We supply bomb squads and search teams with field equipment from a catalogue. They ask for a tracked robot with an arm and cameras that one person carries on the back and sends in ahead of the team.

1. Volume is 300 a year. Building one should cost us no more than 15,000 euros, tooling included.
2. It weighs at most 12 kg with batteries.
3. It folds by hand, without tools, to at most 480 × 400 × 140 mm.
4. It drives at 1.8 m/s or more on level ground.
5. It climbs stairs of 40° with 180 mm risers, and stands still on them if the power fails, also with its full load in hand.
6. The arm lifts 2.95 kg (6.5 lb) at full stretch, at least 600 mm from its shoulder, and doesn't drop it if the power fails.
7. The hand squeezes with at least 150 N at the middle of its fingers.
8. A colour camera with 30× zoom and a thermal camera look all round without turning the robot, with the zoom's eye at least 250 mm above the ground. The driver also sees ahead and behind.
9. It wades through 250 mm of water and works in mud and dust.
10. It runs for 3.5 hours on the radio batteries that our customers already own: 10.8 V, 6.8 Ah, 86 × 67.4 × 40 mm. They are changed without tools. The robot's supply is 21.6 V, as our accessories expect.
11. Accessories clamp to rails to MIL-STD-1913, 21.2 mm wide, and plug into 8-pole circular M12 × 1 sockets that carry power and data.

**Design reasoning**

**What the brief asks of the machine**

I reckon with 13.7 kg, my estimate of the whole, and 2.95 kg in the hand.

- Stairs: 16.65 kg × 9.81 × sin 40° = 105 N. At the belt's middle line, 41.75 mm from the axis, that is 2.2 N m a track.
- Shoulder: the load hangs 305 + 232 + 100 = 637 mm out, which gives 18.4 N m. The arm's own weight adds about 7.2, so 25.6 N m in all.
- Speed: 1.8 m/s is 43 rad/s at the drums.

**Fitting a long robot into a short pack**

1. *Flippers, not longer tracks.* Stairs of 40° with 180 mm risers have nosings 180 / sin 40° = 280 mm apart. To rest on two at all times, the robot needs 560 mm of track. Rigid tracks of that length break the 480 mm limit. The main tracks have 286 mm of flat underside, and two rear flippers on the drive axis add 283. Folded forward, they lie beside the tracks.

2. *Arm and mast stow under the deck.* On top, the 58 mm wide head alone would bring the height to about 160 mm. The deck is therefore only 34 mm thick and leaves a tunnel 65 high and 178 wide between the pods, or 149 at the hub caps. The arm's plate swings 180° over the tail and the mast's 270° over the nose. Each is held by a sprung latch when up and a knurled screw when folded.

3. *Batteries inside the track loops.* Each 7075 pod holds two in series, which makes 21.6 V, behind a door with thumb screws. A step under each battery lets it seat one way only.

**Three things on one axis**

4. *Direct-drive hubs.* A geared motor in the deck was the alternative, but the deck has 30.3 mm of clear height, too little for even a 32 mm gearmotor. An outrunner, 74 across, sits inside each toothed drum instead. It gives 2.6 N m (4.5 peak) and, under light load, 2900°/s or 2.1 m/s. It has no gearing to hold the robot, so a spring-applied brake of 2.4 N m sits beside it.

5. *The flipper's gearmotor lies in the hub's fixed tube*, so it takes no battery room. It gives 6 N m, 9 at peak. A clutch with two friction rings slips at 10 N m, so that a fall doesn't strip the gearhead. A crossed roller bearing carries the flipper, and only torque reaches the gearhead.

6. *The hubs' seals run on hardened 420 sleeves.* Grit would score the aluminium housing under a lip.

**An arm that holds without current**

7. *Worm gears, not planetary drives with brakes.* A worm of module 1.5 and 17.5 mm pitch diameter has a lead angle of atan(1.5 / 17.5) = 4.9°. It locks at any friction above 0.08, and greased steel has 0.10 to 0.12. One set serves yaw, shoulder and elbow, which saves drawings, hobs and spares.

8. *Steel wheels, not bronze.* At 31 N m a tooth bears 31 / 0.0165 = 1880 N, and its root 1880 / (10 × 1.5 × 0.33) = 380 MPa, or about 610 with a notch factor of 1.6. Cast bronze yields near 150. Case-hardened 16MnCr5 stands about 860 in fatigue. Steel on steel is sound here because it slides slowly, in EP grease, on polished worms.

9. *A cone clutch in each wheel.* Under a 3700 N disc spring it slips at 37 N m at shoulder and elbow. The worm then thrusts with 2.2 kN, against its bearing's 4.2.

10. *One worm turns both fingers.* It meshes with two sectors of hardened 420, with pivots 37.5 mm apart. Their pins' ends get wet, hence stainless steel.

| Axis | Needed, N m | Drive gives, N m |
|---|---|---|
| Track, each, before friction | 2.2 | 2.6 |
| Yaw, on a 20° side slope, arm forward | at most 25.6 × sin 20° = 8.8 | 10 |
| Shoulder | 25.6 | 32 mN m × 150 × 0.75 × 22 × 0.42 = 33, rated 31 |
| Elbow | 9.6 for the load, about 12 in all | 31 |
| Wrist, load 50 mm off its axis | 1.4 | 2 |
| Grip, both fingers | 2 × 150 N × 0.068 m = 20.4 | 15, 24 at peak |
| Tilt, about 0.6 kg at 50 mm | 0.3 | 1 |

**Seeing and wiring through turning joints**

11. *The cameras stand on their own mast*, so the view stays steady while the arm works. The zoom's lens is 292 mm above the track line when it looks level. Two small cameras look ahead and behind from the deck.

12. *Power, CAN and Ethernet run inside.* Two supply cores and a data bundle pass the arm's hollow shafts. Slip rings at wrist and pan allow endless turning. Four equal node boards drive the motors of arm and head, so few wires cross each joint. The mast's lead loops outside, round its base, and the arm's under its folding plate.

**Making 300 a year**

The cost aim rules out casting dies. Only three pieces earn moulds: both tracks, whose cleats can't be cut cheaply, and the head shell.

- Milled: deck, pods, turret and most housings, in 6061 or 7075. Inside corners take a cutter's radius.
- Turned: hubs, round caps, shafts and spindles. Threads replace flanges where room is short.
- Hobbed: wheels and sectors. Those of arm and hand need radial feed, as they are throated round the worm.
- Extruded section, then sawn: upper arm, rails and mast clamp.
- Routed: flipper plates, 2.5 mm phenolic laminate.
- Laser-cut: gaskets, friction rings and key washers.
- Moulded: TPU tracks round aramid cords, and the PC-ABS shell with 1.5° of draft and a slide for its windows.
- Bought: motors, gearheads, brakes, bearings, seals, encoders, cameras, slip rings, batteries and radio.

**Assembly and service**

1. Fit cameras, lamps, boards and radio in the deck tub.
2. Build each hub outward on its housing. One nut clamps all inner bearing rings.
3. Bolt hubs and idlers to the pods, and the pods to the deck over O-rings. Add drive boards, batteries and doors.
4. Fit the skids and main tracks, and tension them by a jack screw at each idler.
5. Add the flippers. Their tips slide in by 7 mm to let the track on.
6. Close the lid.
7. Build the arm aside. Each worm screws in past its wheel with its near bearing on. The far bearing is out of reach of a press, so that journal slides in with retaining compound.
8. Fit arm and mast on their plates, plug them in and zero the encoders.

The hand comes off at two screws and a plug, and the upper arm at two shaft nuts and its plugs. The mast slides off its rail once its clamp screw and plug are out.

**Check against the brief**

1. Cost: not costed yet. Parts, labour and tooling must be added up against the 15,000 euros before release. Stock material, three moulds and one worm set for three joints serve it.
2. Mass: missed. I estimate 13.7 kg against 12. Geared joints, brakes and steel wheels are what I paid for with it. The whole machine must lose at least 1.7 kg, and what the new brakes add; if a weight list shows it can't, I'll ask the buyer what may give way.
3. Folded size: met, 434 × 362 × 126 mm, the height taken over the arm's loop of lead. The longer hubs that the brakes need may add 400 − 362 = 38 mm of width between them. The head's screw bosses pass the deck's belly by only 0.2 mm, which tolerances will use up, so they must move inward. Without power, arm and head reach their stowing pose only by forcing their clutches, and open fingers stay open, as the grip has no clutch. It needs a release that works by hand.
4. Speed: met by calculation, 2.1 m/s under light load. At 1.8 m/s the rated 2.6 N m takes 43 × 0.31 + 8.4 × 0.9 = 20.9 V of the 21.6.
5. Stairs: standing still on them without power is missed, climbing is to be tested. At 40° with the load the track brakes just suffice, 2.2 N m against 2.4; at 45° they have nothing left. They must be changed for 4.4 N m, twice the load, at a cost in mass and hub length. The flippers have no brake, and only their gearheads' drag holds them when the power fails. Each flipper motor needs a small holding brake. The gearmotor fills the hub's tube, so the brake's room has to be worked out together with the longer hub. Climbing takes 2.2 of the rated 2.6 N m before the tracks' friction on their skids, and may call on the peak. Grip on the nosings is to be tested. So is raising the nose: both flippers give 18 N m at peak, enough only if the centre of mass lies within 18 / 134 N = 134 mm of the drive axis, which the weight list has to show.
6. Lift and reach: met by calculation, 31 N m against 25.6, and 673 mm to the fingertips. The worms hold the load, and at the wrist the gearhead's drag; both are to be tested under vibration. So is standing firm with the load out to the side, where it hangs some 420 mm outside the tracks, or 420 + 2 × 64 = 548 with the shoulder, which lies 64 mm off the yaw axis, swung over. The controller must limit a loaded arm's reach to the side, which it doesn't do yet; tipping tests on slopes have to set how far it may go. I expect about 5 mm of sag. When a clutch slips, the joint's two shaft bearings are at about their static ratings; their loads have to be worked out in full, and the bearings enlarged if they are over.
7. Grip: met at peak only, 12 / 0.068 = 176 N; the worm then holds it. At rated torque it is 110 N. If one finger is blocked at the peak, its sector's root bears 550 MPa, or about 880 with the notch factor of 1.6, against the 600 or so that it stands. The sectors must therefore get larger teeth.
8. Cameras: endless pan and the views ahead and behind are met. The height is met too, 292 mm when level. At 45° down the lens would sink to about 248, just short, so the tilt stops at 40°: 238 + 54 cos 40° − 40 sin 40° = 254 mm.
9. Water and dirt: to be tested. Gaskets, O-rings, lip seals and sealant close the housings. The bearings of idlers and tip rollers have no seals in front of them and are the weak spot. Lip seals must be added there ahead of the wading test.
10. Supply: 21.6 V and tool-free change are met, once the flippers are swung back off the doors; with flat batteries that is done by hand, against their clutches. Running time is to be tested: 294 Wh over 3.5 hours allows 84 W on average.
11. Accessories: rails met, on deck and forearm. Sockets met, each with power and data. The lid's has 21.6 V from the power board and Ethernet by a lead from the switch, 2 + 4 of its 8 poles. At the elbow the node's 5 V would not do, so the node passes on 21.6 V, fused at 0.5 A, and CAN, 2 + 2 poles. That CAN port is separate from the drives' bus, which a faulty accessory therefore can't block. An accessory that needs Ethernet must plug in at the lid.

**To do next**

The model that follows has none of the changes named in the check yet.

1. Fit and test the brakes, and set the arm's limit by tipping tests; its release waits for both.
2. Lighten the whole machine, then repeat the tipping tests, as it tips sooner when lighter; release waits for this too.
3. Make the other changes named in the check, complete its sums and do the open tests; release waits for these as well.

design.py (build123d, millimetres) builds the pieces and their assembly, and ends with product, the parts list, where each made piece names the folder of its shop programs. Its other words: bodies: what moves as one, the first standing still; joins: how the copies of a body hold; joints: a tree, each at 0 in the pose drawn; stops: copies that meet at the end of a range; couples: gears, screws, belts and cables; springs: their two ends; cables: drawn only; order: each copy with the way it comes from, and how far; show: about six seconds of the product at work; yearly: how many are made in a year; spec: the ratings, loads, sizes and flows of such a product; drives: what moves each axis; tools: tool points with their payload. Part 1 of 5:

FILE: design.py
import math
from contextlib import contextmanager
from functools import cache

from build123d import *


# The chassis frame has x backward from the drive axis, y to the robot's right and z up from the
# underside of the main tracks. Pods, hubs and flippers have their z outward along the drive axis.

# ---- pose
FLIPPER_DOWN, SHOULDER_UP, FOREARM_UP, FINGER_OPEN, HEAD_DOWN, TOOTH_PHASE = 19.5, 12, 3.5, 4, 31, 16

# ---- tracks
HUB_Z, DRUM_R, ROLLER_R, DRUM_TEETH = 54, 40, 27, 8
IDLER_X, IDLER_DROP, FLIPPER_L = -331, 5, 283
SKID_NOSE_X, SKID_BEND_R = -286, 20
BELT_T, CLEAT_H, CLEAT_ROOT, CLEAT_TIP, SLOT_L = 3.5, 10.5, 7, 3.5, 15
MAIN_Y, MAIN_W, MAIN_CLEATS = 121, 57, 27
FLIP_Y, FLIP_W, FLIP_CLEATS = 167.5, 27, 24  # both tracks have the pitch of the eight teeth that drive them
TOOTH_H, GUIDE_W, GUIDE_H, GUIDE_PLAY = 4, 8, 3, 0.3  # lugs inside the flipper track run in grooves of sprocket, rails and tip roller
CORD_W, CORD_T, MAIN_CORDS, FLIP_CORDS = 6, 0.8, (-9.75, 9.75), (-9, 9)

# ---- deck
DECK_Z0, DECK_Z1, DECK_FLOOR, DECK_WALL, LID_Z0, LID_Z1 = 65, 96, 66.5, 2.2, 96.8, 99
DECK_HALF, NOSE_X, RECESS_X, CUTOUT_X, TAIL_X = 89, -330, -297, -65, 5
DECK_OUTLINE = [(NOSE_X, -DECK_HALF, 3), (-78, -DECK_HALF, 3), (-78, -72, 3.5), (TAIL_X, -72, 3), (TAIL_X, -11, 3), (CUTOUT_X, -11, 3.5),
                (CUTOUT_X, 78, 3), (-78, 78, 3.5), (-78, DECK_HALF, 3), (RECESS_X, DECK_HALF, 1), (RECESS_X, 11, 3.5), (NOSE_X, 11, 3)]
POD_SCREWS_X, POD_SCREW_Z, POD_PORT = (-250, -170, -95), 77.5, (-125, 76)
LID_SCREWS = [(-325, -84), (-325, -41), (-325, 6), (-292, 41), (-70, 44), (-70, 73), (-70, -8), (0, -16), (0, -67), (-45, -67),
              *[(x, side * 84) for x in POD_SCREWS_X for side in (-1, 1)]]
PANEL_Z, FRONT_LAMP_Y, FRONT_CAMERA_Y, REAR_CAMERA_Y, BEZEL_T = 81, -15, -62, -41, 2.5
LAMP_BEZEL, LAMP_PANE, LAMP_SINK = (41, 25.6, 4), (30, 17), 0.7
LAMP_BEZEL_SCREWS = [(u, v) for u in (-17.6, 17.6) for v in (-9, 0, 9)] + [(0, -10.7), (0, 10.7)]
LENS_BEZEL_PCD = 19.5
BOSS_Z = 72  # boards stand on bosses of this height
POWER_AT, POWER_SIZE, POWER_HOLES = (-129, 0), (92, 76), (82, 66)
POWER_PLUGS = {"left pod": (3, -31), "right pod": (3, 31), "arm": (38, 12), "switch": (38, -12), "payload": (-20, 31), "mast": (24, 31), "button": (-20, -31),
               "radio": (-39, 17), "lamp": (-39, 0), "computer": (-39, -17)}
MODULES = {"Computer": ((-240, -38), (85, 56, 16)), "Radio": ((-212, 46), (62, 48, 14)), "Ethernet switch": ((-43, -41), (42, 32, 10))}
DECK_RAILS = [(-172, -17), (-180, 50)]
LID_POCKETS = [(-283, -203, -76, -14), (-260, -203, -10, 28), (-199, -86, -76, -25), (-199, -86, -9, 28), (-82, -10, -60, -20), (-246, -208, 32, 76), (-204, -142, 58, 76), (-316, -290, -28, 0)]
WHIP_AT, WHIP_L, STUB_AT, STUB_L, ANTENNA_Z = (-311, -69), 300, (-103, 68), 118, 11
SWITCH_AT, SPARE_PORT_AT, MAST_PORT, ARM_PORT = (-297, -42), (-275, 0), (77.5, 82), (13.5, 78)

# ---- pods
POD_X0, POD_X1, POD_HALF, POD_WALL, POD_Y0, POD_Y1, POD_FLOOR, HUB_FACE = -274, -56, 36, 2, DECK_HALF, 146, 90.6, 92
BATTERY, BATTERY_X, BATTERY_LEDGE = (86, 67.4, 40), (-222, -124), 105.5
SKID_SCREWS_X, SKID_T, SKID_END, SKID_HALF, SKID_LIP = (-270, -173, -76), 3.8, -46, 30.3, 2.7
PAD_Y, PAD_X, CAP_T, WIRE_WAY = 84, -76, 3, 8.4  # a ribbed pad toward the deck stiffens the tongue that carries each hub
DOOR_HINGE, DOOR_KNUCKLE, DOOR_Y0, DOOR_Y1, DOOR_SCREW_X, DOOR_SWING, THUMB_SINK = (-281.5, 141.5), 27.5, 146.8, 149.5, -62, 120, 1
KEY_L, KEY_H = 18, 3  # a step under each battery's outer end lets it seat one way only
DRIVE_AT, DRIVE_SIZE, DRIVE_HOLES, DRIVE_Y = (-138, 0), (124, 52), (114, 26), 97
CONTACT_X, CONTACT_PITCH, CONTACT_HOLE = sum(BATTERY_X) / 2 - DRIVE_AT[0], 7.5, 1.8
FORK_W, FORK_SCREWS = 17, [(-292, -8), (-292, 8)]
HUB_PCD, BRAKE_PCD, SPROCKET_PCD, GEARHEAD_PCD, HUB_WIRE_X = 47, 59.5, 71, 26, -65
HUB_CAP_SCREWS, DOOR_EDGE_SCREWS = [(-51, -10), (-51, 10)], [(sum(BATTERY_X) / 2, side * 31.7) for side in (-1, 1)]
TERMINAL_V, TERMINAL_Z = 8, 33
DRIVE_PLUGS = {"phases": (46, 0), "Hall sensors": (7, 8.5), "brake": (7, -1.3), "flipper encoder": (7, -9.8), "flipper motor": (-21.5, -20.5), "deck": (0, 20.3)}

# ---- flippers
TAPER = math.degrees(math.asin((DRUM_R - ROLLER_R) / FLIPPER_L))
PLATE_T, FRAME_Y0, FRAME_Y1, PLATE_END, PLATE_INSET = 2.5, 159, 176, 226, 5.2  # the track passes the pod by 2.2 and the tip's screws by 3
ROLLER_HALF, TIP_BEARING = (FRAME_Y1 - FRAME_Y0 - 1) / 2, 2.5  # the tip roller's bearings begin so far from its middle
TIP_IN, TIP_OUT, TIP_LAP, TIP_SLITS = 7, 2, 2, (-18, -9, 0, 9, 18)  # pushed in, the tip gives the track 14 of slack, and its lugs pass the roller with 9.2
RAIL_LUGS, RAIL_SCREW_R, COVER_PCD = (78, 135, 186), 29, 44
COVER_SCREWS, SPACER_SCREWS, CARRIER_SCREWS = [(56, -16), (57.5, 0), (56, 16)], [(69, -13), (69, 13)], [(198, 0), (216, 0)]

# ---- worm sets
BACKLASH, THROAT_BACKLASH = 0.05, 0.1  # in modules; a throated wheel needs more, against errors along its axis
ARM_MODULE, ARM_WORM_D, ARM_TEETH, ARM_ANGLE = 1.5, 17.5, 22, 20  # the lead stays under 5 degrees, so that the worm locks
GRIP_MODULE, GRIP_WORM_D, FINGER_TEETH, GRIP_ANGLE = 1.25, 15, 18, 20
ARM_WHEEL_D, FINGER_GEAR_D = 37.5, 27  # over the rims, on both sides of the throat
SECTOR_ROOT_R = 0.5  # where a finger's hardened sector meets its hub
MAST_MODULE, MAST_WORM_D, MAST_TEETH, MAST_ANGLE = 0.8, 9.6, 26, 20
ARM_CENTRES = (ARM_MODULE * ARM_TEETH + ARM_WORM_D) / 2
FINGER_Y = (GRIP_MODULE * FINGER_TEETH + GRIP_WORM_D) / 2
MAST_CENTRES = (MAST_MODULE * MAST_TEETH + MAST_WORM_D) / 2
WORM_SEAT, MOTOR_FACE, MOTOR_PCD, TANG = 21, 30, 13.5, 3  # along the worm from its middle
WHEEL_HALF, CONE_D, CONE_ANGLE, KEY_D, KEY_FLATS = 5, 21, 8, 19.4, 17.2  # the arm's wheels slip on a cone

# ---- arm
YAW_AT, YAW_Z, SHOULDER_BACK, SHOULDER_RISE = (-48, 24), 125, 64, 28
BEAM_Y, FOREARM_Y, UPPER_L, FOREARM_L, FINGER_L = -22, -59, 305, 232, 136
JOINT_R, JOINT_HALF, JOINT_PCD = 24, 15, 43
SQUARE, SQUARE_R, NUT_SEAT, SHAFT_END = 13, 2.1, 26, 31.5  # a nut draws each link onto the shoulder behind its shaft's square
YAW_TOWER = 15  # the yaw joint's upper bearing stands so much higher, against the arm's tilting moment
BEAM_H, BEAM_W, BEAM_WALL, BEAM_R, BEAM_START = 40, 30, 1.5, 8, 30
BARREL_D, NODE_D, NODE_HOLES, TURRET_END = 46, 38, 32, 88
TURRET_COVER_SCREWS, TURRET_COVER_T, TURRET_WIRE = [(-5, 10.5), (-36.5, -11.5), (-36.5, 11.5)], 3.5, (-7, -8)
JOINT_WIRE = (12.9, -8)
NODE_NOTCH = (11, 16)  # width and floor of the two notches by which the leads reach the plugs
NODE_PLUGS = {"supply in": (0, 10.4), "supply on": (0, -10.4), "data in": (-7.3, 10.6), "data on": (-7.3, -10.6), "motor A": (-6.2, 0), "motor B": (6.2, 0), "camera": (0, 0),
              "Hall A": (-11.5, -7.4), "Hall B": (11.5, -7.4), "encoder A": (-11.5, 7.4), "encoder B": (11.5, 7.4), "lamp": (7.3, 10.6)}
ROOT_HALF, WRIST_D, TUBE_D, TUBE_FROM, TUBE_TO, SLEEVE_L = 21, 42, 28, 97, 173, 55
TUBE_SEAT, TUBE_MOUTH = 25.4, 26  # the drawn tube is bored true for the wrist spindle, and at its other end for the grip motor's lead to pass the can
SLEEVE_AT, SLEEVE_HALF, TUBE_SCREW_AT = 130.5, 16.5, 107.5
WRIST_REAR, WRIST_FRONT, WRIST_SLIP, WRIST_WIRE = 62, 84.5, (70.5, 79.5), 15.3  # bearings 23.5 apart: 1.3 kN on the front one when the elbow slips, of 2.5
WRIST_CLIPS = (WRIST_REAR + 5, WRIST_FRONT - 1.1)
SPIGOT_END, SOCKET_D, HAND_SOCKET, HAND_PLUG, BULKHEAD_T, BULKHEAD_GROOVE = 116, 11, (101, 111.5), (106, 121), 3, (14.7, 112.9, 114.9)
GRIP_BOSS_X, GRIP_BOSS_Z, GRIP_HALF, GRIP_WIRE_X, YOKE_IN, YOKE_OUT = -36, -17.4, 15.5, -52.5, 16, 20
GRIP_COVER_SCREWS = [(19, -11.5), (19, 11.5), (-18.5, -21), (-18.5, 21)]
GRIP_CAMERA_SCREWS = [(-28, -17), (-28, 17)]
PAD_T, PAD_W, PAD_FROM, FINGER_GROOVE = 2, 15, 48, (8.4, 13.6, 14.9)
PIN_GRIP, PIN_SPOT = 32, 7.5  # the ring pin holds between two spot faces, on which its drill starts square
FINGER_HALF, FINGER_PIN, FINGER_HOLES, GUARD_T, GUARD_CHEEK = 8, (34.5, 4), [(109, -5), (118, -7.5)], 2, 4

# ---- folding plates
ARM_HINGE, ARM_PLATE_Y, ARM_PLATE_TOP, ARM_STUD, ARM_STOP, ARM_LOCK = (-8, 97), (-1.5, 66.5), 109, (-70, 18), (-21, 97), (-19, 89.5)
MAST_HINGE, MAST_PLATE_Y, MAST_PLATE_TOP, MAST_STUD, MAST_STOP, MAST_LOCK = (-337, 88), (21.5, 60.5), 112, (-256, 41), (-311, 82), (-319.5, 62)
ARM_BRACKET_SCREWS, MAST_BRACKET_SCREWS = [(52, 71), (52, 85)], [(29, 71), (53, 71), (29, 90), (53, 90)]
ARM_CHEEK_SCREWS = [(4, 69.5), (4, 86.5)]  # they hold the left cheek, so that its load doesn't cross the plug's hole in the web
CHEEK, CHEEK_PLAY, WEB, LOCK_TRAVEL = 8.3, 0.2, 5, 4
STOP_PLATE_AT, STOP_PLATE, STOP_PLATE_HOLES = (-328, 41), (16, 36, 2), (10, 20)
LATCH_Z, LATCH_TRAVEL, LATCH_END, LATCH_SPRING_L = 104, 4, 7.5, 11

# ---- mast
MAST_AT, PAN_Z, TILT_Z, LINK_Y = (-282, 41), 170.5, 238, -17
MAST_BASE_Z, MAST_WHEEL_Z, MAST_NOSE = 130, 19.5, -45
MAST_WORM_SEAT, MAST_MOTOR_FACE, MAST_MOTOR_L, MAST_TANG = 11, 11.5, 29, 2  # along the worm from its middle
MAST_CREST, MAST_NECK = 3.4, 4.6  # the worm's ends are bevelled between these, so that its thread runs out blunt
TILT_SQUARE, LINK_WALL, TILT_END, TILT_WIRE = 10, 6, 33, (-38.5, -18, 29.7)
NECK_END, PAN_LOWER, PAN_UPPER = -13, -9, 7.5  # the pan's bearings stand 17 apart, and bear 125 N sideways on the head
PAN_PLATE, PAN_PLATE_T, PAN_PLATE_SCREWS, PAN_WIRE = (64, 22, 4), 1.5, (57.6, 15.8), (7, 24.2)
TILT_COVER_T, TILT_COVER_SCREWS = 2.5, {3: (-15, 6.5), 2: (-11, 29.3)}
CLAMP_HALF, CLAMP_BOLT, RAIL_SHIFT = 22, (2, 9), -3  # the bolt lies in a slot of the rail
LINK_SCREWS, LINK_COVER_SCREWS = [(-14, 8), (14, 8), (15, -10)], [(-10, 38), (10, 38), (-10, 58), (10, 58)]
HEAD_L, HEAD_W, HEAD_Z0, HEAD_Z1, HEAD_TOP, HEAD_WALL, HEAD_DRAFT = 88, 58, 23.5, 27.5, 123, 2.2, 1.5
HEAD_BOSSES = [(sx * 44.3, sy * 18.5) for sx in (-1, 1) for sy in (-1, 1)] + [(x, side * 29) for x in (-27, 0, 27) for side in (-1, 1)]
GATE_BOSS, GATE_RELIEF = max(HEAD_BOSSES), 0.8  # the shell is gated under this boss, and the base is sunk there to clear the vestige
HEAD_SCREWS, ZOOM_SCREWS, OPTICS_SCREWS = [(-31, -10), (-19, -10), (12, 12.5)], [(-26, 19.5), (30, 17), (30, -17)], [(-10, -12), (-10, 12)]
LENS_Z, THERMAL_AT, HEAD_LAMP_AT, ZOOM_TOP, OPTICS_X, HEAD_NODE_X = 54, (12, 99), (-11.5, 99), 83, -32, 19.5
HEAD_PANEL = (20, 18, 1.5, 21, 0)  # sunk into the rear slope
HEAD_LEDS, FRONT_LEDS = [(u, v) for u in (-5, 5) for v in (-5, 5)], [(-6, 0), (6, 0)]

# ---- accessory rail to MIL-STD-1913
RAIL_W, RAIL_H, RAIL_NECK, RAIL_SLOT, RAIL_PITCH, RAIL_L, RAIL_SCREWS = 21.2, 9.4, 15.6, 5.2, 10, 65, (-20, 20)

FOAM_T, SHEET_T, SHEET_SEAT, RING_SEAT = 1.2, 0.5, 0.4, 0.75  # foam closes to 0.8, silicone sheet to 0.4 and a 1 mm O-ring to 0.75
SNUG, TIGHT = 0.01, 0.02  # seats of bearings (M7) and of pins are so much under size
SLIP = 0.03  # a worm's far journal is so much under size: no anvil reaches its bearing, so it slides in, with a medium-strength retaining compound
EDGE_BREAK = 0.3  # deck and pods are too large to tumble: the mill breaks their outer edges by so much, not drawn
PITCH = {1.6: 0.35, 2: 0.4, 2.5: 0.45, 3: 0.5, 4: 0.7, 5: 0.8, 8: 1.25}
CLEARANCE = {1.6: 1.8, 2: 2.4, 2.5: 2.9, 3: 3.4, 4: 4.5, 5: 5.5}
X, Y, Z = Vector(1, 0, 0), Vector(0, 1, 0), Vector(0, 0, 1)


# ======================================================================== outlines and features

def polar(r, degrees, x=0.0, y=0.0):
    return x + r * math.cos(math.radians(degrees)), y + r * math.sin(math.radians(degrees))


def circle_of(pcd, count, start=0):
    return [polar(pcd / 2, start + 360 * k / count) for k in range(count)]


def corners_of(centre, size):
    return [(centre[0] + a * size[0] / 2, centre[1] + b * size[1] / 2) for a in (-1, 1) for b in (-1, 1)]


def level(points, z):
    return [(x, y, z) for x, y in points]


def chained(arcs):
    """A face from runs of one point (a corner) or three (an arc), joined by straight lines."""
    edges = []
    for run, after in zip(arcs, arcs[1:] + arcs[:1]):
        if len(run) == 3:
            edges.append(Edge.make_three_point_arc(*run))
        if (Vector(run[-1]) - Vector(after[0])).length > 1e-5:
            edges.append(Edge.make_line(run[-1], after[0]))
    face = Face(Wire(edges))
    return face if face.normal_at().Z > 0 else -face


def rounded(*corners):
    """An outline through corners (x, y) or (x, y, radius)."""
    arcs = []
    for k, corner in enumerate(corners):
        p, r = Vector(*corner[:2]), corner[2] if len(corner) > 2 else 0
        a, b = ((Vector(*corners[i % len(corners)][:2]) - p).normalized() for i in (k - 1, k + 1))
        half = math.acos(max(-1, min(1, a.dot(b)))) / 2
        arcs.append([p + a * (r / math.tan(half)), p + (a + b).normalized() * (r / math.sin(half) - r), p + b * (r / math.tan(half))] if r else [p])
    return chained(arcs)


def wraps(wheels):
    """For wheels (x, y, radius) listed anticlockwise: the angles at which a taut band meets and leaves each. A negative radius lies outside the band."""
    leave = [math.degrees(math.atan2(b[1] - a[1], b[0] - a[0]) - math.acos((a[2] - b[2]) / math.dist(a[:2], b[:2]))) for a, b in zip(wheels, wheels[1:] + wheels[:1])]
    return [(meet, meet + ((out - meet) % 360 if r >= 0 else -((meet - out) % 360))) for meet, out, (x, y, r) in zip(leave[-1:] + leave, leave, wheels)]


def band(*wheels):
    return chained([[polar(r, t, x, y) for t in ((a, (a + b) / 2, b) if r else (a,))] for (x, y, r), (a, b) in zip(wheels, wraps(list(wheels)))])


def disc(d, x=0, y=0):
    return Face(Wire.make_circle(d / 2, Plane((x, y, 0))))


def rect(x0, x1, y0, y1, r=0):
    return rounded((x0, y0, r), (x1, y0, r), (x1, y1, r), (x0, y1, r))


def oblong(w, h, r=0, x=0, y=0):
    return rect(x - w / 2, x + w / 2, y - h / 2, y + h / 2, r)


def slot(a, b, w):
    return band((*a, w / 2), (*b, w / 2))


def arc_slot(r, w, a, b):
    end = lambda t, turn: [polar(w / 2, t + turn + step, *polar(r, t)) for step in (0, 90, 180)]
    return chained([end(a, 180), [polar(r + w / 2, t) for t in (a, (a + b) / 2, b)], end(b, 0), [polar(r - w / 2, t) for t in (b, (a + b) / 2, a)]])


def milled(face, r):
    """The outline with its corners rounded for a cutter."""
    face = Face(face.faces()[0].outer_wire().offset_2d(-r).offset_2d(r))
    return face if face.normal_at().Z > 0 else -face


def both_sides(half):
    """Corners of an outline that is symmetric about its first axis."""
    return [*half, *[(c[0], -c[1], *c[2:]) for c in half[::-1] if c[1]]]


def prism(faces, low, high, along="z", mode=Mode.ADD):
    """Sketches the faces in (x, y), (y, z) or (x, z) and extrudes them from low to high along z, x or y."""
    with BuildSketch({"z": Plane.XY.offset(low), "x": Plane.YZ.offset(low), "y": Plane.XZ.offset(-high)}[along]) as sketch:
        add(faces)
    extrude(sketch.sketch, amount=high - low, mode=mode)


def pocket(faces, low, high, along="z"):
    prism(faces, low, high, along, Mode.SUBTRACT)


def trim(faces, low, high, along="z"):
    prism(faces, low, high, along, Mode.INTERSECT)


def section(*profile):
    """Half a section from points (diameter, z), with a chamfer or, if negative, a radius as a third figure."""
    corners = []
    for k, (d, z, *edge) in enumerate(profile):
        p = Vector(d / 2, z)
        if edge and edge[0] > 0:
            corners += [tuple(p + (Vector(q[0] / 2, q[1]) - p).normalized() * edge[0])[:2] for q in (profile[k - 1], profile[(k + 1) % len(profile)])]
        else:
            corners.append((d / 2, z, -edge[0] if edge else 0))
    return rounded(*corners)


def turned(*profile, mode=Mode.ADD):
    with BuildSketch(Plane.XZ) as sketch:
        add(section(*profile))
    revolve(sketch.sketch, Axis.Z, mode=mode)


def ring(inner, outer, z0, z1, edge=0):
    turned((inner, z0, edge * bool(inner)), (outer, z0, edge), (outer, z1, edge), (inner, z1, edge * bool(inner)))


def holes(points, out, *steps, mouth=0):
    """Holes that open toward out. Steps are (diameter, depth), with "ream", "bore" or a thread's pitch after them; mouth is a 90 degree countersink's diameter."""
    first = steps[0][0]
    profile, depth = [(0, 0), (mouth or first, 0)], (mouth - first) / 2 if mouth else 0
    for d, end, *_ in steps:
        profile += [(d, -depth)] * bool(depth) + [(d, -end)]
        depth = end
    tool = Solid.revolve(Plane.XZ * section(*profile, (0, -depth)), 360, Axis.Z)
    add([Plane(point, z_dir=out) * tool for point in points], mode=Mode.SUBTRACT)


def tapped(points, out, m, depth, through=False, pitch=None):
    pitch = pitch or PITCH[m]
    holes(points, out, (m, depth, pitch), *([] if through else [(m - pitch, depth + 2 * pitch)]))


def sunk(points, out, m, depth):
    holes(points, out, (CLEARANCE[m], depth), mouth=2.24 * m)


def plain(points, out, m, depth, counterbore=0):
    holes(points, out, *[({3: 6, 4: 7.5}.get(m), counterbore)] * bool(counterbore), (CLEARANCE[m], depth))


def rim(part, axis, end):
    """The outer edges of the highest (-1) or lowest (0) face along an axis."""
    return [edge for face in part.faces().filter_by(axis).group_by(axis)[end] for edge in face.outer_wire().edges()]


def lead_angle(module, worm_d):
    return math.degrees(math.atan(module / worm_d))


def half_tooth(module, teeth, angle, r, shift=0, backlash=BACKLASH):
    """Half the angle that an involute tooth takes up at the radius r."""
    pitch_r, alpha = module * teeth / 2, math.radians(angle)
    involute = lambda a: math.tan(a) - a
    thickness = (math.pi / 2 - backlash + 2 * shift * math.tan(alpha)) * module
    return math.degrees(thickness / (2 * pitch_r) + involute(alpha) - involute(math.acos(min(pitch_r * math.cos(alpha) / r, 1))))


def wheel_twist(module, teeth, worm_d, z):
    return math.degrees(z * math.tan(math.radians(lead_angle(module, worm_d))) / (module * teeth / 2))


def gear_teeth(module, teeth, width, worm_d, angle):
    """A right-handed involute worm wheel for light loads, centred on z = 0."""
    root, tip, twist = module * (teeth / 2 - 1.25), module * (teeth / 2 + 1), wheel_twist(module, teeth, worm_d, width)
    half = lambda r: half_tooth(module, teeth, angle, r)
    flank, arcs = (root, (root + tip) / 2, tip), []
    for k in range(teeth):
        at = 360 * k / teeth - twist / 2
        arcs += [[polar(r, at - half(r)) for r in flank], [polar(r, at + half(r)) for r in flank[::-1]]]
    return Solid.extrude_linear_with_rotation(Pos(0, 0, -width / 2) * chained(arcs), (0, 0, 0), (0, 0, width), twist)


def hob_section(module, worm_d, angle, z):
    """The shift and the pressure angle with which a hob of the worm's size cuts at z from the wheel's middle."""
    r = worm_d / 2 + 1.25 * module
    return (r - math.sqrt(r**2 - z**2)) / module, math.degrees(math.atan(math.tan(math.radians(angle)) * math.sqrt(1 - (z / r) ** 2)))


def throat_arc(module, teeth, worm_d):
    """Centre and radius of a wheel's throat. It has the hob's radius, so that the teeth are equally high all across, and don't run to a point."""
    r = worm_d / 2 + 1.25 * module
    return module * (teeth / 2 + 1) + r, r


def throated_teeth(module, teeth, outside, worm_d, angle, phase=0):
    """Cuts the throat and the gaps of a right-handed wheel that wraps round its worm, with a tooth at the angle phase."""
    Torus(*throat_arc(module, teeth, worm_d), mode=Mode.SUBTRACT)
    sections = []
    for z in (k * (WHEEL_HALF + 0.1) / 2 for k in range(-2, 3)):
        shift, slope = hob_section(module, worm_d, angle, z)
        root, top = module * (teeth / 2 - 1.25 + shift), outside / 2 + 0.1
        half = lambda r: 180 / teeth - half_tooth(module, teeth, slope, r, shift, THROAT_BACKLASH)
        flank, at = (root, (root + top) / 2, top), phase + 180 / teeth + wheel_twist(module, teeth, worm_d, z)
        sections.append((Pos(0, 0, z) * chained([[polar(r, at - half(r)) for r in flank], [polar(top + 0.5, at)], [polar(r, at + half(r)) for r in flank[::-1]]])).outer_wire())
    gap = Solid.make_loft(sections)
    add([Rot(0, 0, 360 * k / teeth) * gap for k in range(teeth)], mode=Mode.SUBTRACT)


def groove_floor(module, angle):
    return math.pi * module / 2 - 2.5 * module * math.tan(math.radians(angle))


def worm_thread(module, worm_d, angle, turns):
    """Cuts a single right-handed thread whose groove faces +x at z = 0."""
    lead, root, top = math.pi * module, worm_d / 2 - 1.25 * module, worm_d / 2 + 1.1 * module
    low, high = groove_floor(module, angle) / 2, groove_floor(module, angle) / 2 + (top - root) * math.tan(math.radians(angle))
    groove = Solid.sweep(Plane.XZ * rounded((root, -low), (top, -high), (top, high), (root, low)), Wire([Edge.make_helix(lead, lead, root)]), is_frenet=True)
    for k in range(-turns, turns):
        add(Pos(0, 0, k * lead) * groove, mode=Mode.SUBTRACT)


# ======================================================================== deck

def deck_room():
    """The tub's inside, less the bosses of its screws."""
    w, side = DECK_WALL, DECK_HALF - DECK_WALL
    walls = rounded((NOSE_X + 9, -side), (-78 - w, -side), (-78 - w, w - 72, 5.7), (TAIL_X - 5, w - 72), (TAIL_X - 5, -11 - w), (CUTOUT_X - 9, -11 - w, 4), (CUTOUT_X - 9, 78 - w),
                    (-78 - w, 78 - w, 2), (-78 - w, side), (RECESS_X + 9, side), (RECESS_X + 9, 11 - w, 4), (NOSE_X + 9, 11 - w))
    bosses = [disc(10, x, way * 82.5) for x in POD_SCREWS_X for way in (-1, 1)] + [disc(7, *p) for p in LID_SCREWS[7:10]]
    return milled(walls.cut(*bosses), 5.2)


def module_holes(name):
    centre, size = MODULES[name]
    return corners_of(centre, (size[0] - 8, size[1] - 8))[::3]


def lid_pads(play=0):
    """The lid is screwed down on these, so that its gasket is squeezed by a third."""
    return [*[disc(5 + play, *p) for p in LID_SCREWS], disc(5.8 + play, *ARM_STUD)]


def sealed_m4(points, out, depth):
    """A blind thread with the seat of an O-ring round its mouth."""
    holes(points, out, (6.8, RING_SEAT), (4, depth, PITCH[4]), (4 - PITCH[4], depth + 2 * PITCH[4]))


def make_deck_tub():
    bosses = corners_of(POWER_AT, POWER_HOLES) + [p for name in MODULES for p in module_holes(name)]
    with BuildPart() as tub:
        prism(rounded(*DECK_OUTLINE), DECK_Z0, DECK_Z1)
        prism(rect(NOSE_X - 4, NOSE_X + 6, -DECK_HALF, 11, 2), DECK_Z0, DECK_Z0 + 3)  # chin under the front panel
        pocket(deck_room(), DECK_FLOOR, DECK_Z1)
        prism([disc(7, *p) for p in bosses], DECK_FLOOR, BOSS_Z)
        prism(disc(10, *MAST_STUD), DECK_FLOOR, LID_Z0)
        prism(lid_pads(), DECK_Z1, LID_Z0)
        pocket(oblong(30, 18, 3, FRONT_LAMP_Y, PANEL_Z), NOSE_X, NOSE_X + 7, "x")
        tapped(level(bosses, BOSS_Z), Z, 3, 4.5)
        tapped(level(LID_SCREWS, LID_Z0), Z, 3, 7.5)
        tapped([(*ARM_STUD, LID_Z0)], Z, 4, 8)
        sealed_m4([(*MAST_STUD, LID_Z0)], Z, 8)
        for side in (-1, 1):
            sealed_m4([(x, side * DECK_HALF, POD_SCREW_Z) for x in POD_SCREWS_X], Y * side, 7.5)
            holes([(POD_PORT[0], side * DECK_HALF, POD_PORT[1])], Y * side, (14.2, 1.15), (10, DECK_WALL))
        holes([(NOSE_X + 7, FRONT_LAMP_Y, PANEL_Z - 6)], -X, (5.5, 2))
        tapped([(NOSE_X, FRONT_LAMP_Y + u, PANEL_Z + v) for u, v in LAMP_BEZEL_SCREWS], -X, 1.6, 3.8)
        for x, y, out in ((NOSE_X, FRONT_CAMERA_Y, -X), (TAIL_X, REAR_CAMERA_Y, X)):
            holes([(x, y, PANEL_Z)], out, (13, 1.5), (10, 9 if x < 0 else 5))
            tapped([(x, y + u, PANEL_Z + v) for u, v in circle_of(LENS_BEZEL_PCD, 8, 22.5)], out, 1.6, 3.2)
        tapped([(RECESS_X, *p) for p in MAST_BRACKET_SCREWS], -X, 4, 6.2)
        tapped([(CUTOUT_X, *p) for p in ARM_CHEEK_SCREWS + ARM_BRACKET_SCREWS], X, 4, 6.2)
        tapped([(RECESS_X, *MAST_PORT)], -X, 12, 11.5, True, 1)
        tapped([(CUTOUT_X, *ARM_PORT)], X, 12, 9, True, 1)
    return tub.part


def make_deck_gasket():
    with BuildPart() as gasket:  # closed-cell EPDM
        prism(rounded(*DECK_OUTLINE), 0, FOAM_T)
        pocket([deck_room(), *lid_pads(0.2)], 0, FOAM_T)
    return gasket.part


def make_deck_lid():
    t = LID_Z1 - LID_Z0
    with BuildPart() as lid:
        prism(rounded(*DECK_OUTLINE), LID_Z0, LID_Z1)
        pocket([rect(*sides, 6.5) for sides in LID_POCKETS], LID_Z0, LID_Z0 + 1)
        sunk(level(LID_SCREWS, LID_Z1), Z, 3, t)
        plain(level([ARM_STUD, MAST_STUD], LID_Z1), Z, 4, t)
        plain([(x + u, y, LID_Z1) for x, y in DECK_RAILS for u in RAIL_SCREWS], Z, 3, t)
        holes(level([WHIP_AT, STUB_AT], LID_Z1), Z, (8.2, t))
        holes(level([SWITCH_AT, SPARE_PORT_AT], LID_Z1), Z, (12.2, t))
    return lid.part


def make_lamp_bezel():
    with BuildPart() as bezel:
        prism(oblong(*LAMP_BEZEL), 0, BEZEL_T)
        chamfer(rim(bezel, Axis.Z, -1), 0.4)
        pocket(oblong(LAMP_PANE[0] - 3, LAMP_PANE[1] - 2, 2), 0, BEZEL_T)
        pocket(oblong(LAMP_PANE[0] + 0.2, LAMP_PANE[1] + 0.2, 2), 0, 1.5)
        holes(level(LAMP_BEZEL_SCREWS, 0), -Z, (CLEARANCE[1.6], BEZEL_T))
        holes(level(LAMP_BEZEL_SCREWS, BEZEL_T), Z, (3.3, LAMP_SINK))
    return bezel.part


def make_lamp_gasket():
    with BuildPart() as gasket:
        prism(oblong(*LAMP_BEZEL), 0, SHEET_T)
        pocket([oblong(30, 18, 3), *[disc(CLEARANCE[1.6], *p) for p in LAMP_BEZEL_SCREWS]], 0, SHEET_T)
    return gasket.part


def make_lens_gasket():
    with BuildPart() as gasket:
        prism(disc(25) - disc(13), 0, SHEET_T)
        pocket([disc(CLEARANCE[1.6], *p) for p in circle_of(LENS_BEZEL_PCD, 8, 22.5)], 0, SHEET_T)
    return gasket.part


def make_lens_bezel():
    with BuildPart() as bezel:
        turned((14.2, 0), (25, 0), (25, BEZEL_T, 0.5), (11.5, BEZEL_T, 0.6), (11.5, 1.5), (14.2, 1.5))
        plain(level(circle_of(LENS_BEZEL_PCD, 8, 22.5), BEZEL_T), Z, 1.6, BEZEL_T)
    return bezel.part


def rail_half(foot=0.0, play=0.0):
    """Half the section of a MIL-STD-1913 rail, as (across, up) from its foot to its top."""
    neck, wide, top = RAIL_NECK / 2 + play, RAIL_W / 2 + play, RAIL_H + play
    return [(neck, foot), (neck, 3.3 - play), (wide, 6.1 - play), (wide, 6.7 + play), (wide - 2.7, top)]


def rail_section():
    return rail_half() + [(-y, z) for y, z in rail_half()[::-1]]


def rail_slots(length):
    count = int(length // RAIL_PITCH)
    return [(k - (count - 1) / 2) * RAIL_PITCH for k in range(count)]


def make_rail():
    with BuildPart() as rail:
        prism(rounded(*rail_section()), -RAIL_L / 2, RAIL_L / 2, "x")
        pocket([oblong(RAIL_SLOT, 30, 0, x) for x in rail_slots(RAIL_L)], RAIL_H - 3, RAIL_H)
        plain([(x, 0, RAIL_H) for x in RAIL_SCREWS], Z, 3, RAIL_H, 6)
    return rail.part


def board(face, thickness, mounts=(), m=3):
    with BuildPart() as bare:
        prism(face, 0, thickness)
        if mounts:
            pocket([disc(m + 0.2, *p) for p in mounts], 0, thickness)
    return bare.part


def make_power_board():
    return board(oblong(*POWER_SIZE, 3), 1.6, corners_of((0, 0), POWER_HOLES))


def make_drive_board():
    contacts = [disc(CONTACT_HOLE, CONTACT_X, (k - 1.5) * CONTACT_PITCH) for k in range(4)]
    return board(oblong(*DRIVE_SIZE, 3).cut(*contacts), 1.6, corners_of((0, 0), DRIVE_HOLES))


def make_node_board():
    wide, floor = NODE_NOTCH
    notches = [oblong(wide, 8, 1.5, 0, side * (floor + 4)) for side in (-1, 1)]
    return board(disc(NODE_D).cut(*notches), 1, circle_of(NODE_HOLES, 2), 2)


def make_front_lamp_board():
    return board(oblong(29, 17, 3), 1)


def make_head_lamp_board():
    return board(oblong(22, 24, 2), 1)


# ======================================================================== pods and main tracks

def pod_room():
    """The opening under the door: two battery bays and the wiring between and beside them."""
    half = POD_HALF - POD_WALL
    return [*[rect(x - 43.5, x + 43.5, -half, half, 6.5) for x in BATTERY_X], rect(POD_X0 + 2.5, -67, -28, 28, 6.5),
            *[rect(-72, POD_X1 - POD_WALL, *sorted((side * 5.5, side * half)), 6.5) for side in (-1, 1)]]


def door_pads(play=0):
    """The door is screwed down on these, so that its gasket is squeezed by a third."""
    return [disc(6.5 + play, DOOR_SCREW_X), *[disc(4.8 + play, *p) for p in DOOR_EDGE_SCREWS]]


def pod():
    half, ribs = POD_HALF - POD_WALL, [DRIVE_AT[0] + side * DRIVE_HOLES[0] / 2 for side in (-1, 1)]
    front, rear = BATTERY_X[0] - 43.5 + KEY_L, BATTERY_X[1] + 43.5 - KEY_L  # each battery stands on a ledge at each of its corners
    with BuildPart() as body:
        prism(rounded(*both_sides([(POD_X1, POD_HALF, 3), (-287, POD_HALF, 2), (-287, 28, 2), (POD_X0, 28, 6.2)])), POD_Y0, POD_Y1)
        seat = [(-287, 30), (-287, 13 - IDLER_DROP, 6.2), (-298, 13 - IDLER_DROP, 4), (-298, -13 - IDLER_DROP, 4), (-287, -13 - IDLER_DROP, 6.2), (-287, -30), (POD_X0, -30), (POD_X0, 30)]
        prism(rounded(*seat), POD_Y0, MAIN_Y - FORK_W / 2)  # seat of the idler fork
        prism(rounded((POD_X1 - 4, -POD_HALF), (POD_HALF, -POD_HALF, POD_HALF), (POD_HALF, POD_HALF, POD_HALF), (POD_X1 - 4, POD_HALF)), POD_Y0, HUB_FACE)
        prism(band((0, 0, 28), (-24, POD_HALF - 6, 6), (PAD_X + 3, POD_HALF - 3, 3), (PAD_X + 3, 3 - POD_HALF, 3), (-24, 6 - POD_HALF, 6)), PAD_Y, POD_Y0)  # yields at 210 N m
        for side in (-1, 1):
            pocket(rounded((PAD_X + 3, side * 14, 3.2), (-26, side * 14, 3.2), (-18, side * (POD_HALF - 6), 3.2), (PAD_X + 3, side * (POD_HALF - 6), 3.2)), PAD_Y, POD_Y0)
        pocket(slot((HUB_WIRE_X, 0), (0, 0), WIRE_WAY), PAD_Y, POD_Y0)
        prism(door_pads(), POD_Y1, DOOR_Y0)
        pocket(rect(-285, -274, -33, 33, 3.2), POD_Y0, MAIN_Y - FORK_W / 2 - 2.5)
        pocket(pod_room()[:2], BATTERY_LEDGE + KEY_H, POD_Y1)
        pocket([rect(a, b, -half, half, 6.5) for a, b in ((front, BATTERY_X[0] + 43.5), (BATTERY_X[1] - 43.5, rear))], BATTERY_LEDGE, POD_Y1)
        pocket(pod_room()[2:], DRIVE_Y, POD_Y1)
        pocket([rect(a, b, -half, half, 6.5) for a, b in ((front, ribs[0] - 4), (BATTERY_X[1] - 43.5 + KEY_L, rear))], POD_FLOOR, BATTERY_LEDGE)
        pocket([rect(POD_X0 + 2.5, ribs[0] - 4, -28, 28, 6.5), rect(ribs[0] + 4, ribs[1] - 4, -28, 28, 6.5), *pod_room()[3:]], POD_FLOOR, DRIVE_Y)
        pocket(rect(ribs[1] - 17, ribs[1] + 4, -9.5, 9.5, 6.5), DRIVE_Y - 1.5, DRIVE_Y)  # clears the pins of the motor's plug
        pocket(disc(38), PAD_Y, HUB_FACE)
        pocket(disc(41.4), HUB_FACE - RING_SEAT, HUB_FACE)
        plain([(x, POD_SCREW_Z - HUB_Z, POD_Y0) for x in POD_SCREWS_X], -Z, 4, POD_FLOOR - POD_Y0)
        plain(level(circle_of(HUB_PCD, 4, 45), PAD_Y), -Z, 3, HUB_FACE - PAD_Y)
        tapped(level(corners_of(DRIVE_AT, DRIVE_HOLES), DRIVE_Y), Z, 3, 4.5)
        tapped([(x, v - IDLER_DROP, MAIN_Y - FORK_W / 2) for x, v in FORK_SCREWS], Z, 4, 10)
        tapped([(DOOR_SCREW_X, 0, DOOR_Y0)], Z, 4, 9.8)
        tapped(level(DOOR_EDGE_SCREWS, DOOR_Y0), Z, 3, 6.5)
        tapped(level(HUB_CAP_SCREWS, PAD_Y), -Z, 3, HUB_FACE - PAD_Y, True)
        holes([(HUB_WIRE_X, 0, PAD_Y)], -Z, (10, 19))
        holes([(POD_PORT[0], POD_PORT[1] - HUB_Z, POD_Y0)], -Z, (10, POD_FLOOR - POD_Y0))
        for side in (-1, 1):
            tapped([(x, side * POD_HALF, MAIN_Y) for x in SKID_SCREWS_X], Y * side, 3, 5.2)
            holes([(DOOR_HINGE[0], side * POD_HALF, DOOR_HINGE[1])], Y * side, (3.1, 8))
    return body.part


def make_left_pod():
    return pod()


def make_right_pod():
    return mirror(pod(), Plane.XZ)


def make_battery_door():
    x, y = DOOR_HINGE
    with BuildPart() as door:
        prism(rounded(*both_sides([(POD_X1, POD_HALF - 0.3, 3), (POD_X0 + 0.5, POD_HALF - 0.3), (POD_X0 + 0.5, 27.5), (x - 2.8, 27.5)])), DOOR_Y0, DOOR_Y1)
        prism(rounded((x - 2.8, DOOR_Y0), (x - 2.8, y - 2.8, 2), (x + 2.8, y - 2.8, 2), (x + 2.8, DOOR_Y0)), -DOOR_KNUCKLE, DOOR_KNUCKLE, "y")
        front, rear = BATTERY_X
        pocket([rect(a, b, -28, 28, 6.2) for a, b in ((POD_X0 + 5, front - 12), (front + 12, rear - 12), (rear + 12, DOOR_SCREW_X - 7))], DOOR_Y0, DOOR_Y0 + 1.5)
        plain(level(DOOR_EDGE_SCREWS, DOOR_Y1), Z, 3, DOOR_Y1 - DOOR_Y0)
        holes([(DOOR_SCREW_X, 0, DOOR_Y1)], Z, (13, THUMB_SINK), (CLEARANCE[4], DOOR_Y1 - DOOR_Y0))
        for side in (-1, 1):
            holes([(x, side * DOOR_KNUCKLE, y)], Y * side, (3 - TIGHT, 8, "ream"), (2.8, 9))
    return door.part


def make_door_gasket():
    with BuildPart() as gasket:  # closed-cell EPDM
        prism(rect(POD_X0, POD_X1, -POD_HALF, POD_HALF, 3), 0, FOAM_T)
        pocket([*pod_room(), *door_pads(0.2)], 0, FOAM_T)
    return gasket.part


def make_skid():
    with BuildPart() as skid:
        prism(rect(SKID_NOSE_X - 2, SKID_END, -SKID_HALF, SKID_HALF, 1), 0, SKID_T + SKID_LIP)
        chamfer(rim(skid, Axis.Z, 0) + rim(skid, Axis.Z, -1), 0.8)  # a flipper that is bent inward slides over it
        pocket(rect(-300, -40, -MAIN_W / 2 - 0.3, MAIN_W / 2 + 0.3), SKID_T, SKID_T + SKID_LIP)  # the lips guide the track
        pocket([rect(a + 6, b - 6, *across, 5.5) for a, b in zip(SKID_SCREWS_X, SKID_SCREWS_X[1:]) for across in ((-27, -2), (2, 27))], 0, 2)
        sunk([(x, 0, SKID_T) for x in SKID_SCREWS_X], Z, 3, SKID_T)
    return skid.part


def make_idler_fork():
    half = FORK_W / 2
    with BuildPart() as fork:
        prism(band((0, 0, 13), (47, -11, 4), (47, 11, 4)), -half, half)
        pocket([slot((x - IDLER_X - 2, v), (x - IDLER_X + 2, v), 4.5) for x, v in FORK_SCREWS], -half, half)
        pocket(oblong(19, 20, 5.2, 22.5), -half, half)
        holes([(0, 0, half)], Z, (19 - SNUG, 5, "bore"), (16.5, FORK_W - 5), mouth=19.6)
        holes([(0, 0, -half)], -Z, (19 - SNUG, 5, "bore"), mouth=19.6)
        tapped([(51, 0, 0)], X, 4, 9)
    return fork.part


def make_idler_axle():
    with BuildPart() as axle:
        turned((0, -25), (10, -25, 0.4), (10, -3.5), (12, -3.5), (12, 3.5), (10, 3.5), (10, 25, 0.4), (0, 25))
        for side in (-1, 1):
            tapped([(0, 0, side * 25)], Z * side, 5, 9)
    return axle.part

def make_idler_wheel():
    with BuildPart() as wheel:
        turned((10, 0, 0.4), (12.5, 0), (13.5, 0.5), (2 * ROLLER_R, 0.5, 0.8), (2 * ROLLER_R, 19.5, 0.8), (42, 19.5, 0.8), (42, 16.5), (10, 16.5))
        pocket(disc(47) - disc(18), 0, 13.5)
    return wheel.part


def make_idler_cap():
    with BuildPart() as cap:
        turned((5.5, 0), (36, 0), (36, 3.5, 0.6), (5.5, 3.5))
        pocket(disc(30.5) - disc(24), 1.5, 3.5)
    return cap.part


MAIN_WHEELS = [(0, 0, DRUM_R), (SKID_NOSE_X, DRUM_R - SKID_BEND_R, SKID_BEND_R), (IDLER_X, -IDLER_DROP, ROLLER_R), (SKID_NOSE_X, SKID_BEND_R - DRUM_R, SKID_BEND_R)]
FLIP_WHEELS, FLIP_PHASE = [(0, 0, DRUM_R), (FLIPPER_L, 0, ROLLER_R)], TOOTH_PHASE + FLIPPER_DOWN + 135


def stations(wheels, count, phase):
    """Frames on a track's middle line at every half pitch, x pointing outward: a slot, a cleat, a slot and so on. The first lies on the drum at the angle phase."""
    wheels = [(x, y, r + BELT_T / 2) for x, y, r in wheels]
    turns, runs = wraps(wheels), []
    for k, ((x, y, r), (a, b)) in enumerate(zip(wheels, turns)):
        after = wheels[(k + 1) % len(wheels)]
        runs += [(math.radians(b - a) * r, x, y, r, a, True), (math.dist(polar(r, b, x, y), polar(after[2], b, *after[:2])), x, y, r, b, False)]
    length, frames = sum(run[0] for run in runs), []
    for k in range(2 * count):
        s = (math.radians((phase - turns[0][0]) % 360) * wheels[0][2] + k * length / count / 2) % length
        for run, x, y, r, a, curved in runs:
            if s < run:
                frames.append(Pos(x, y) * Rot(0, 0, a + curved * math.degrees(s / r)) * Pos(r, 0 if curved else s))
                break
            s -= run
    return frames


def cord_band(wheels):
    return band(*[(x, y, r + (BELT_T + CORD_T) / 2) for x, y, r in wheels]) - band(*[(x, y, r + (BELT_T - CORD_T) / 2) for x, y, r in wheels])


def cord_rib():
    """The groove left at each window by the rib that carries the cords in the mould."""
    return rect(-3, 0.05 - CORD_T / 2, -0.5, 0.5)


def make_cord(wheels):
    with BuildPart() as cord:
        prism(cord_band(wheels), -CORD_W / 2, CORD_W / 2)
    return cord.part


def track(wheels, count, phase, width, rows, cords, guided=False):
    frames, top, half = stations(wheels, count, phase), BELT_T / 2 + CLEAT_H, width / 2
    with BuildPart() as cleat:
        prism(rounded((0, -CLEAT_ROOT / 2), (top, -CLEAT_TIP / 2, 1), (top, CLEAT_TIP / 2, 1), (0, CLEAT_ROOT / 2)), -half, half)
        trim(chained([[(0, -half)], [(top - width / 25, -half), (top + 0.01, 0), (top - width / 25, half)], [(0, half)]]), -5, 5, "y")  # crown
        if guided:
            prism(rounded(*both_sides([(0.5, 6), (-BELT_T / 2 - GUIDE_H, 3.5, 1)])), -GUIDE_W / 2, GUIDE_W / 2)
    with BuildPart() as windows:
        prism([oblong(SLOT_L - short, w, 2, 0, at) for at, w, short in rows], -5, 3, "x")
        prism(cord_rib(), -half, half)
    with BuildPart() as belt:  # polyurethane, moulded round its tension cords
        prism(band(*[(x, y, r + BELT_T) for x, y, r in wheels]) - band(*wheels), -half, half)
        add([frame * cleat.part for frame in frames[1::2]])
        add([frame * window for frame in frames[::2] for window in windows.solids()], mode=Mode.SUBTRACT)
        for at in cords:
            pocket(cord_band(wheels), at - CORD_W / 2, at + CORD_W / 2)
    return belt.part


def make_main_track():
    return track(MAIN_WHEELS, MAIN_CLEATS, TOOTH_PHASE, MAIN_W, [(0, 11, 0), (-17, 6, 2), (17, 6, 2)], MAIN_CORDS)


def make_flipper_track():
    return track(FLIP_WHEELS, FLIP_CLEATS, FLIP_PHASE, FLIP_W, [(0, 10, 0)], FLIP_CORDS, guided=True)


# ======================================================================== drive hubs

HUB_SEAT, ROTOR_D = 52 - SNUG, 74  # seats of the 6808 bearings and of the magnet ring
GROOVE_W, GROOVE_R = GUIDE_W + 2 * GUIDE_PLAY, GUIDE_H + 0.5
DRUM_END, TOOTH_D, SPROCKET_Y = FLIP_Y - GROOVE_W / 2, 2 * (DRUM_R + TOOTH_H), 161.3
HUB_SLEEVE = (41.96, 45, 5.8)
STACK, BRAKE_LEAD_Y = (113, 135), 136.5  # the leads of stator and brake leave by the faces that go on first, and enter the housing beside them
ROLLER_Y, ROLLER_END, FINE = 158, 163, 0.75  # the flipper's crossed roller bearing, of which threads of this pitch clamp both rings
SLEEVE_Y0, SLEEVE_THREAD, SLEEVE_Y1, HOUSING_END = 156.5, 165.5, 169.5, 166.5
CLUTCH_Y, LINING_T, CLUTCH_T, PRESSURE_T, SPRING_H, CLUTCH_NUT_H, COLLAR_D, COLLAR_END = 169, 0.8, 2, 1.5, 1.5, 3, 38, 179
PRESSURE_Y = CLUTCH_Y + 2 * LINING_T + CLUTCH_T
CLUTCH_NUT_Y, COLLAR_GROOVE = PRESSURE_Y + PRESSURE_T + SPRING_H, (36.5, 176.8, 178.1)


def tooth_gaps(floor, corner):
    """The gaps between the teeth of drum and sprocket."""
    tooth = rounded(*both_sides([(DRUM_R + 14, 0.2), (DRUM_R - 6, 6.2)]))
    gaps = (disc(2 * DRUM_R + 26) - disc(2 * floor)).cut(*[Rot(0, 0, 360 * k / DRUM_TEETH) * tooth for k in range(DRUM_TEETH)])
    return [milled(gap, corner) for gap in gaps.faces()]


def make_hub_housing():
    with BuildPart() as housing:
        turned((35, 89), (37.95, 89, 0.4), (37.95, 92), (55, 92), (55, 97, 0.4), (42, 97), (42, 103, 0.3), (40, 103), (40, HOUSING_END, 0.5), (35, HOUSING_END, 0.3),
               (35, 145.5), (9, 145.5), (9, 142), (35, 142))
        tapped(level(circle_of(HUB_PCD, 4, 45), 92), -Z, 3, 5, True)
        sunk(level(circle_of(GEARHEAD_PCD, 4, 45), 145.5), Z, 3, 3.5)
        holes([(-15.9, 0, 145.5)], Z, (3, 3.5))  # encoder lead
        pocket(arc_slot(14, 9, 166, 194), 89, 118)  # the stator's leads pass the gearmotor here
        pocket(arc_slot(15, 9, 166, 194), 89, 92)
        pocket(rect(-5, 5, STACK[0] - 5.5, STACK[0] + 1.5, 2.1), -21, -15, "x")  # and come in here from the windings
        holes([(-20, 0, BRAKE_LEAD_Y)], -X, (4, 3))
    return housing.part


def make_hub_sleeve():
    with BuildPart() as sleeve:  # the hub seal's lips run on it, at 48 HRC and ground
        inner, outer, width = HUB_SLEEVE
        turned((inner, 0, 0.3), (outer, 0, 0.4), (outer, width, 0.5), (inner, width))
    return sleeve.part


def make_stator_spacer():
    with BuildPart() as spacer:  # open where the stator's leads pass
        ring(40.1, 43.5, 0, 3)
        pocket(rect(-25, 0, -5.5, 5.5), 0, 3)
    return spacer.part


def hub_cap_seal():
    return disc(42.4).fuse(slot((HUB_WIRE_X, 0), (0, 0), 13.8)).clean().faces()[0]


def make_hub_gasket():
    with BuildPart() as gasket:
        prism(hub_cap_seal(), 0, SHEET_T)
        pocket([disc(38), slot((HUB_WIRE_X, 0), (0, 0), WIRE_WAY), disc(10, HUB_WIRE_X)], 0, SHEET_T)
    return gasket.part


def make_hub_cap():
    with BuildPart() as cap:
        with BuildSketch(Plane.XY.offset(PAD_Y - CAP_T)) as plan:
            Circle(28)
            add(rect(-73, 0, -14, 14, 6))
            fillet(plan.vertices().filter_by_position(Axis.X, -30, -20), 4)
        extrude(amount=CAP_T)
        prism(disc(37), 74.5, PAD_Y - CAP_T)
        chamfer(rim(cap, Axis.Z, 0), 0.6)
        pocket(disc(34), 76, PAD_Y)
        pocket(hub_cap_seal(), PAD_Y - SHEET_SEAT, PAD_Y)
        sunk(level(circle_of(HUB_PCD, 4, 45) + HUB_CAP_SCREWS, PAD_Y - CAP_T), -Z, 3, CAP_T)
    return cap.part


def make_drum():
    with BuildPart() as drum:
        turned((75.1, 97 + RING_SEAT), (77.4, 97 + RING_SEAT), (77.4, 97), (80, 97, 0.3), (80, MAIN_Y - 4.5), (TOOTH_D, MAIN_Y - 4.5), (TOOTH_D, MAIN_Y + 4.5), (80, MAIN_Y + 4.5),
               (80, 136), (77, 136), (77, 146), (80, 146), (80, DRUM_END, 0.4), (63 - SNUG, DRUM_END, 0.4), (63 - SNUG, 156), (49, 156), (49, 155), (HUB_SEAT, 155), (HUB_SEAT, 148, 0.4), (73, 148), (73, 135),
               (ROTOR_D, 135), (ROTOR_D, 105.5), (75.4, 105.5), (75.4, 103.5), (75, 103.5), (75, 98.9), (75.1, 98.9))
        pocket(tooth_gaps(DRUM_R + 0.03, 3.15), MAIN_Y - 4.5, MAIN_Y + 4.5)
        pocket([arc_slot(35.8, 5.6, 90 * k + 11, 90 * k + 79) for k in range(4)], 149.5, DRUM_END)
        holes(level(circle_of(BRAKE_PCD, 3), 156), Z, (3 - TIGHT, 8, "ream"))  # pins that turn the brake's disc
        tapped(level(circle_of(SPROCKET_PCD, 4), DRUM_END), Z, 3, 9.5)
    return drum.part


def make_drum_cap():
    with BuildPart() as cap:
        turned((57, 94.5), (79.6, 94.5, 0.2), (79.6, 97), (75, 97), (75, 103.5, 0.6), (57, 103.5), (57, 110, 0.4), (HUB_SEAT, 110, 0.4), (HUB_SEAT, 103), (49, 103), (49, 102), (HUB_SEAT, 102),
               (HUB_SEAT, 97.5, 0.3), (57, 97.5))
        pocket(disc(71) - disc(58), 98.5, 103.5)
        holes(level(circle_of(66, 4), 94.5), -Z, (4, 2.5))  # for a pin spanner
    return cap.part


def make_sprocket():
    face = DRUM_END + GUIDE_W + GUIDE_PLAY
    with BuildPart() as sprocket:
        turned((57, SPROCKET_Y), (62.9, SPROCKET_Y, 0.3), (62.9, DRUM_END), (TOOTH_D, DRUM_END), (TOOTH_D, face), (80, face), (80, 175, 0.8), (63, 175, 0.4), (63, 164), (57, 164))
        pocket(tooth_gaps(DRUM_R - GROOVE_R, 3.15), DRUM_END, DRUM_END + GROOVE_W)
        plain(level(circle_of(SPROCKET_PCD, 4), 175), Z, 3, 175 - DRUM_END, 4)
    return sprocket.part


def make_hub_spacer():
    with BuildPart() as spacer:
        ring(40.1, 43.5, 0, ROLLER_Y - 155)
    return spacer.part


def make_hub_nut():
    with BuildPart() as nut:  # clamps the inner rings of all three bearings, with stator and brake between them
        turned((40, ROLLER_END), (43.4, ROLLER_END), (43.4, ROLLER_END + 0.5), (46, ROLLER_END + 0.5), (46, HOUSING_END, 0.3), (40, HOUSING_END))
        pocket([slot(polar(23.1, t), polar(26, t), 3.2) for t in range(45, 360, 90)], HOUSING_END - 1.5, HOUSING_END)  # for a tubular key
    return nut.part


def make_flipper_sleeve():
    with BuildPart() as sleeve:  # holds the outer ring, and grows with it when warm; the drum seal's lips run on it, at 48 HRC and ground
        turned((47.5, SLEEVE_Y0), (55, SLEEVE_Y0, 0.6), (55, SLEEVE_Y1, 0.3), (52, SLEEVE_Y1), (52, SLEEVE_THREAD), (52.5, SLEEVE_THREAD), (52.5, SLEEVE_THREAD - 1.5),
               (51 - SNUG, SLEEVE_THREAD - 1.5, 0.2), (51 - SNUG, ROLLER_Y), (47.5, ROLLER_Y))
        pocket([slot(polar(28.3, t), polar(31, t), 3.2) for t in range(45, 360, 90)], SLEEVE_Y1 - 2.5, SLEEVE_Y1)  # for a tubular key
    return sleeve.part


def make_flipper_hub():
    (groove, low, high), relief = COLLAR_GROOVE, CLUTCH_NUT_Y - 1
    with BuildPart() as hub:  # screws into its sleeve, until its nose clamps the outer ring
        turned((47, ROLLER_END), (50.95, ROLLER_END, 0.3), (50.95, SLEEVE_THREAD), (52, SLEEVE_THREAD + 0.5), (52, FRAME_Y1, 0.4), (COLLAR_D - 0.05, FRAME_Y1), (COLLAR_D - 0.05, low),
               (groove, low), (groove, high), (COLLAR_D - 0.05, high), (COLLAR_D - 0.05, COLLAR_END, 0.3), (34, COLLAR_END), (34, relief), (34.3, relief), (34.3, relief - 1.5),
               (34 - FINE, relief - 1.5), (34 - FINE, CLUTCH_Y), (14.2, CLUTCH_Y), (14.2, CLUTCH_Y - 2), (47, CLUTCH_Y - 2))
        pocket([arc_slot(21.9, 5.4, 90 * k - 26, 90 * k + 26) for k in range(4)], CLUTCH_Y, FRAME_Y1)
        tapped(level(circle_of(COVER_PCD, 4, 45), FRAME_Y1), Z, 3, 6)
    return hub.part


def make_clutch_nut():
    with BuildPart() as nut:  # sets the slip: a twelfth of a turn is 0.7 N m
        turned((25, 0), (34, 0, 0.4), (34, CLUTCH_NUT_H, 0.4), (25, CLUTCH_NUT_H))
        holes(level(circle_of(29, 4), CLUTCH_NUT_H), Z, (2, 1.6))  # for a pin spanner
    return nut.part


def make_clutch_shaft():
    low, high = CLUTCH_Y + LINING_T, CLUTCH_Y + LINING_T + CLUTCH_T
    with BuildPart() as shaft:  # floats on the gearhead's flats, so that only torque reaches the gearhead
        turned((0, 150), (14, 150, 0.4), (14, low), (32, low), (32, high), (16, high), (16, high + 0.6, 0.2), (10, high + 0.6), (10, 160.5), (0, 160.5))
        pocket(oblong(8.6, 6.05, 1.55), 150, 158.8)
    return shaft.part


def make_friction_ring():
    with BuildPart() as washer:
        ring(16.4, 31.5, 0, LINING_T)
    return washer.part


def clutch_key(play=0):
    """The hub cover's spigot, whose flats turn the pressure ring."""
    return disc(16 + play) & oblong(30, 12 + play)
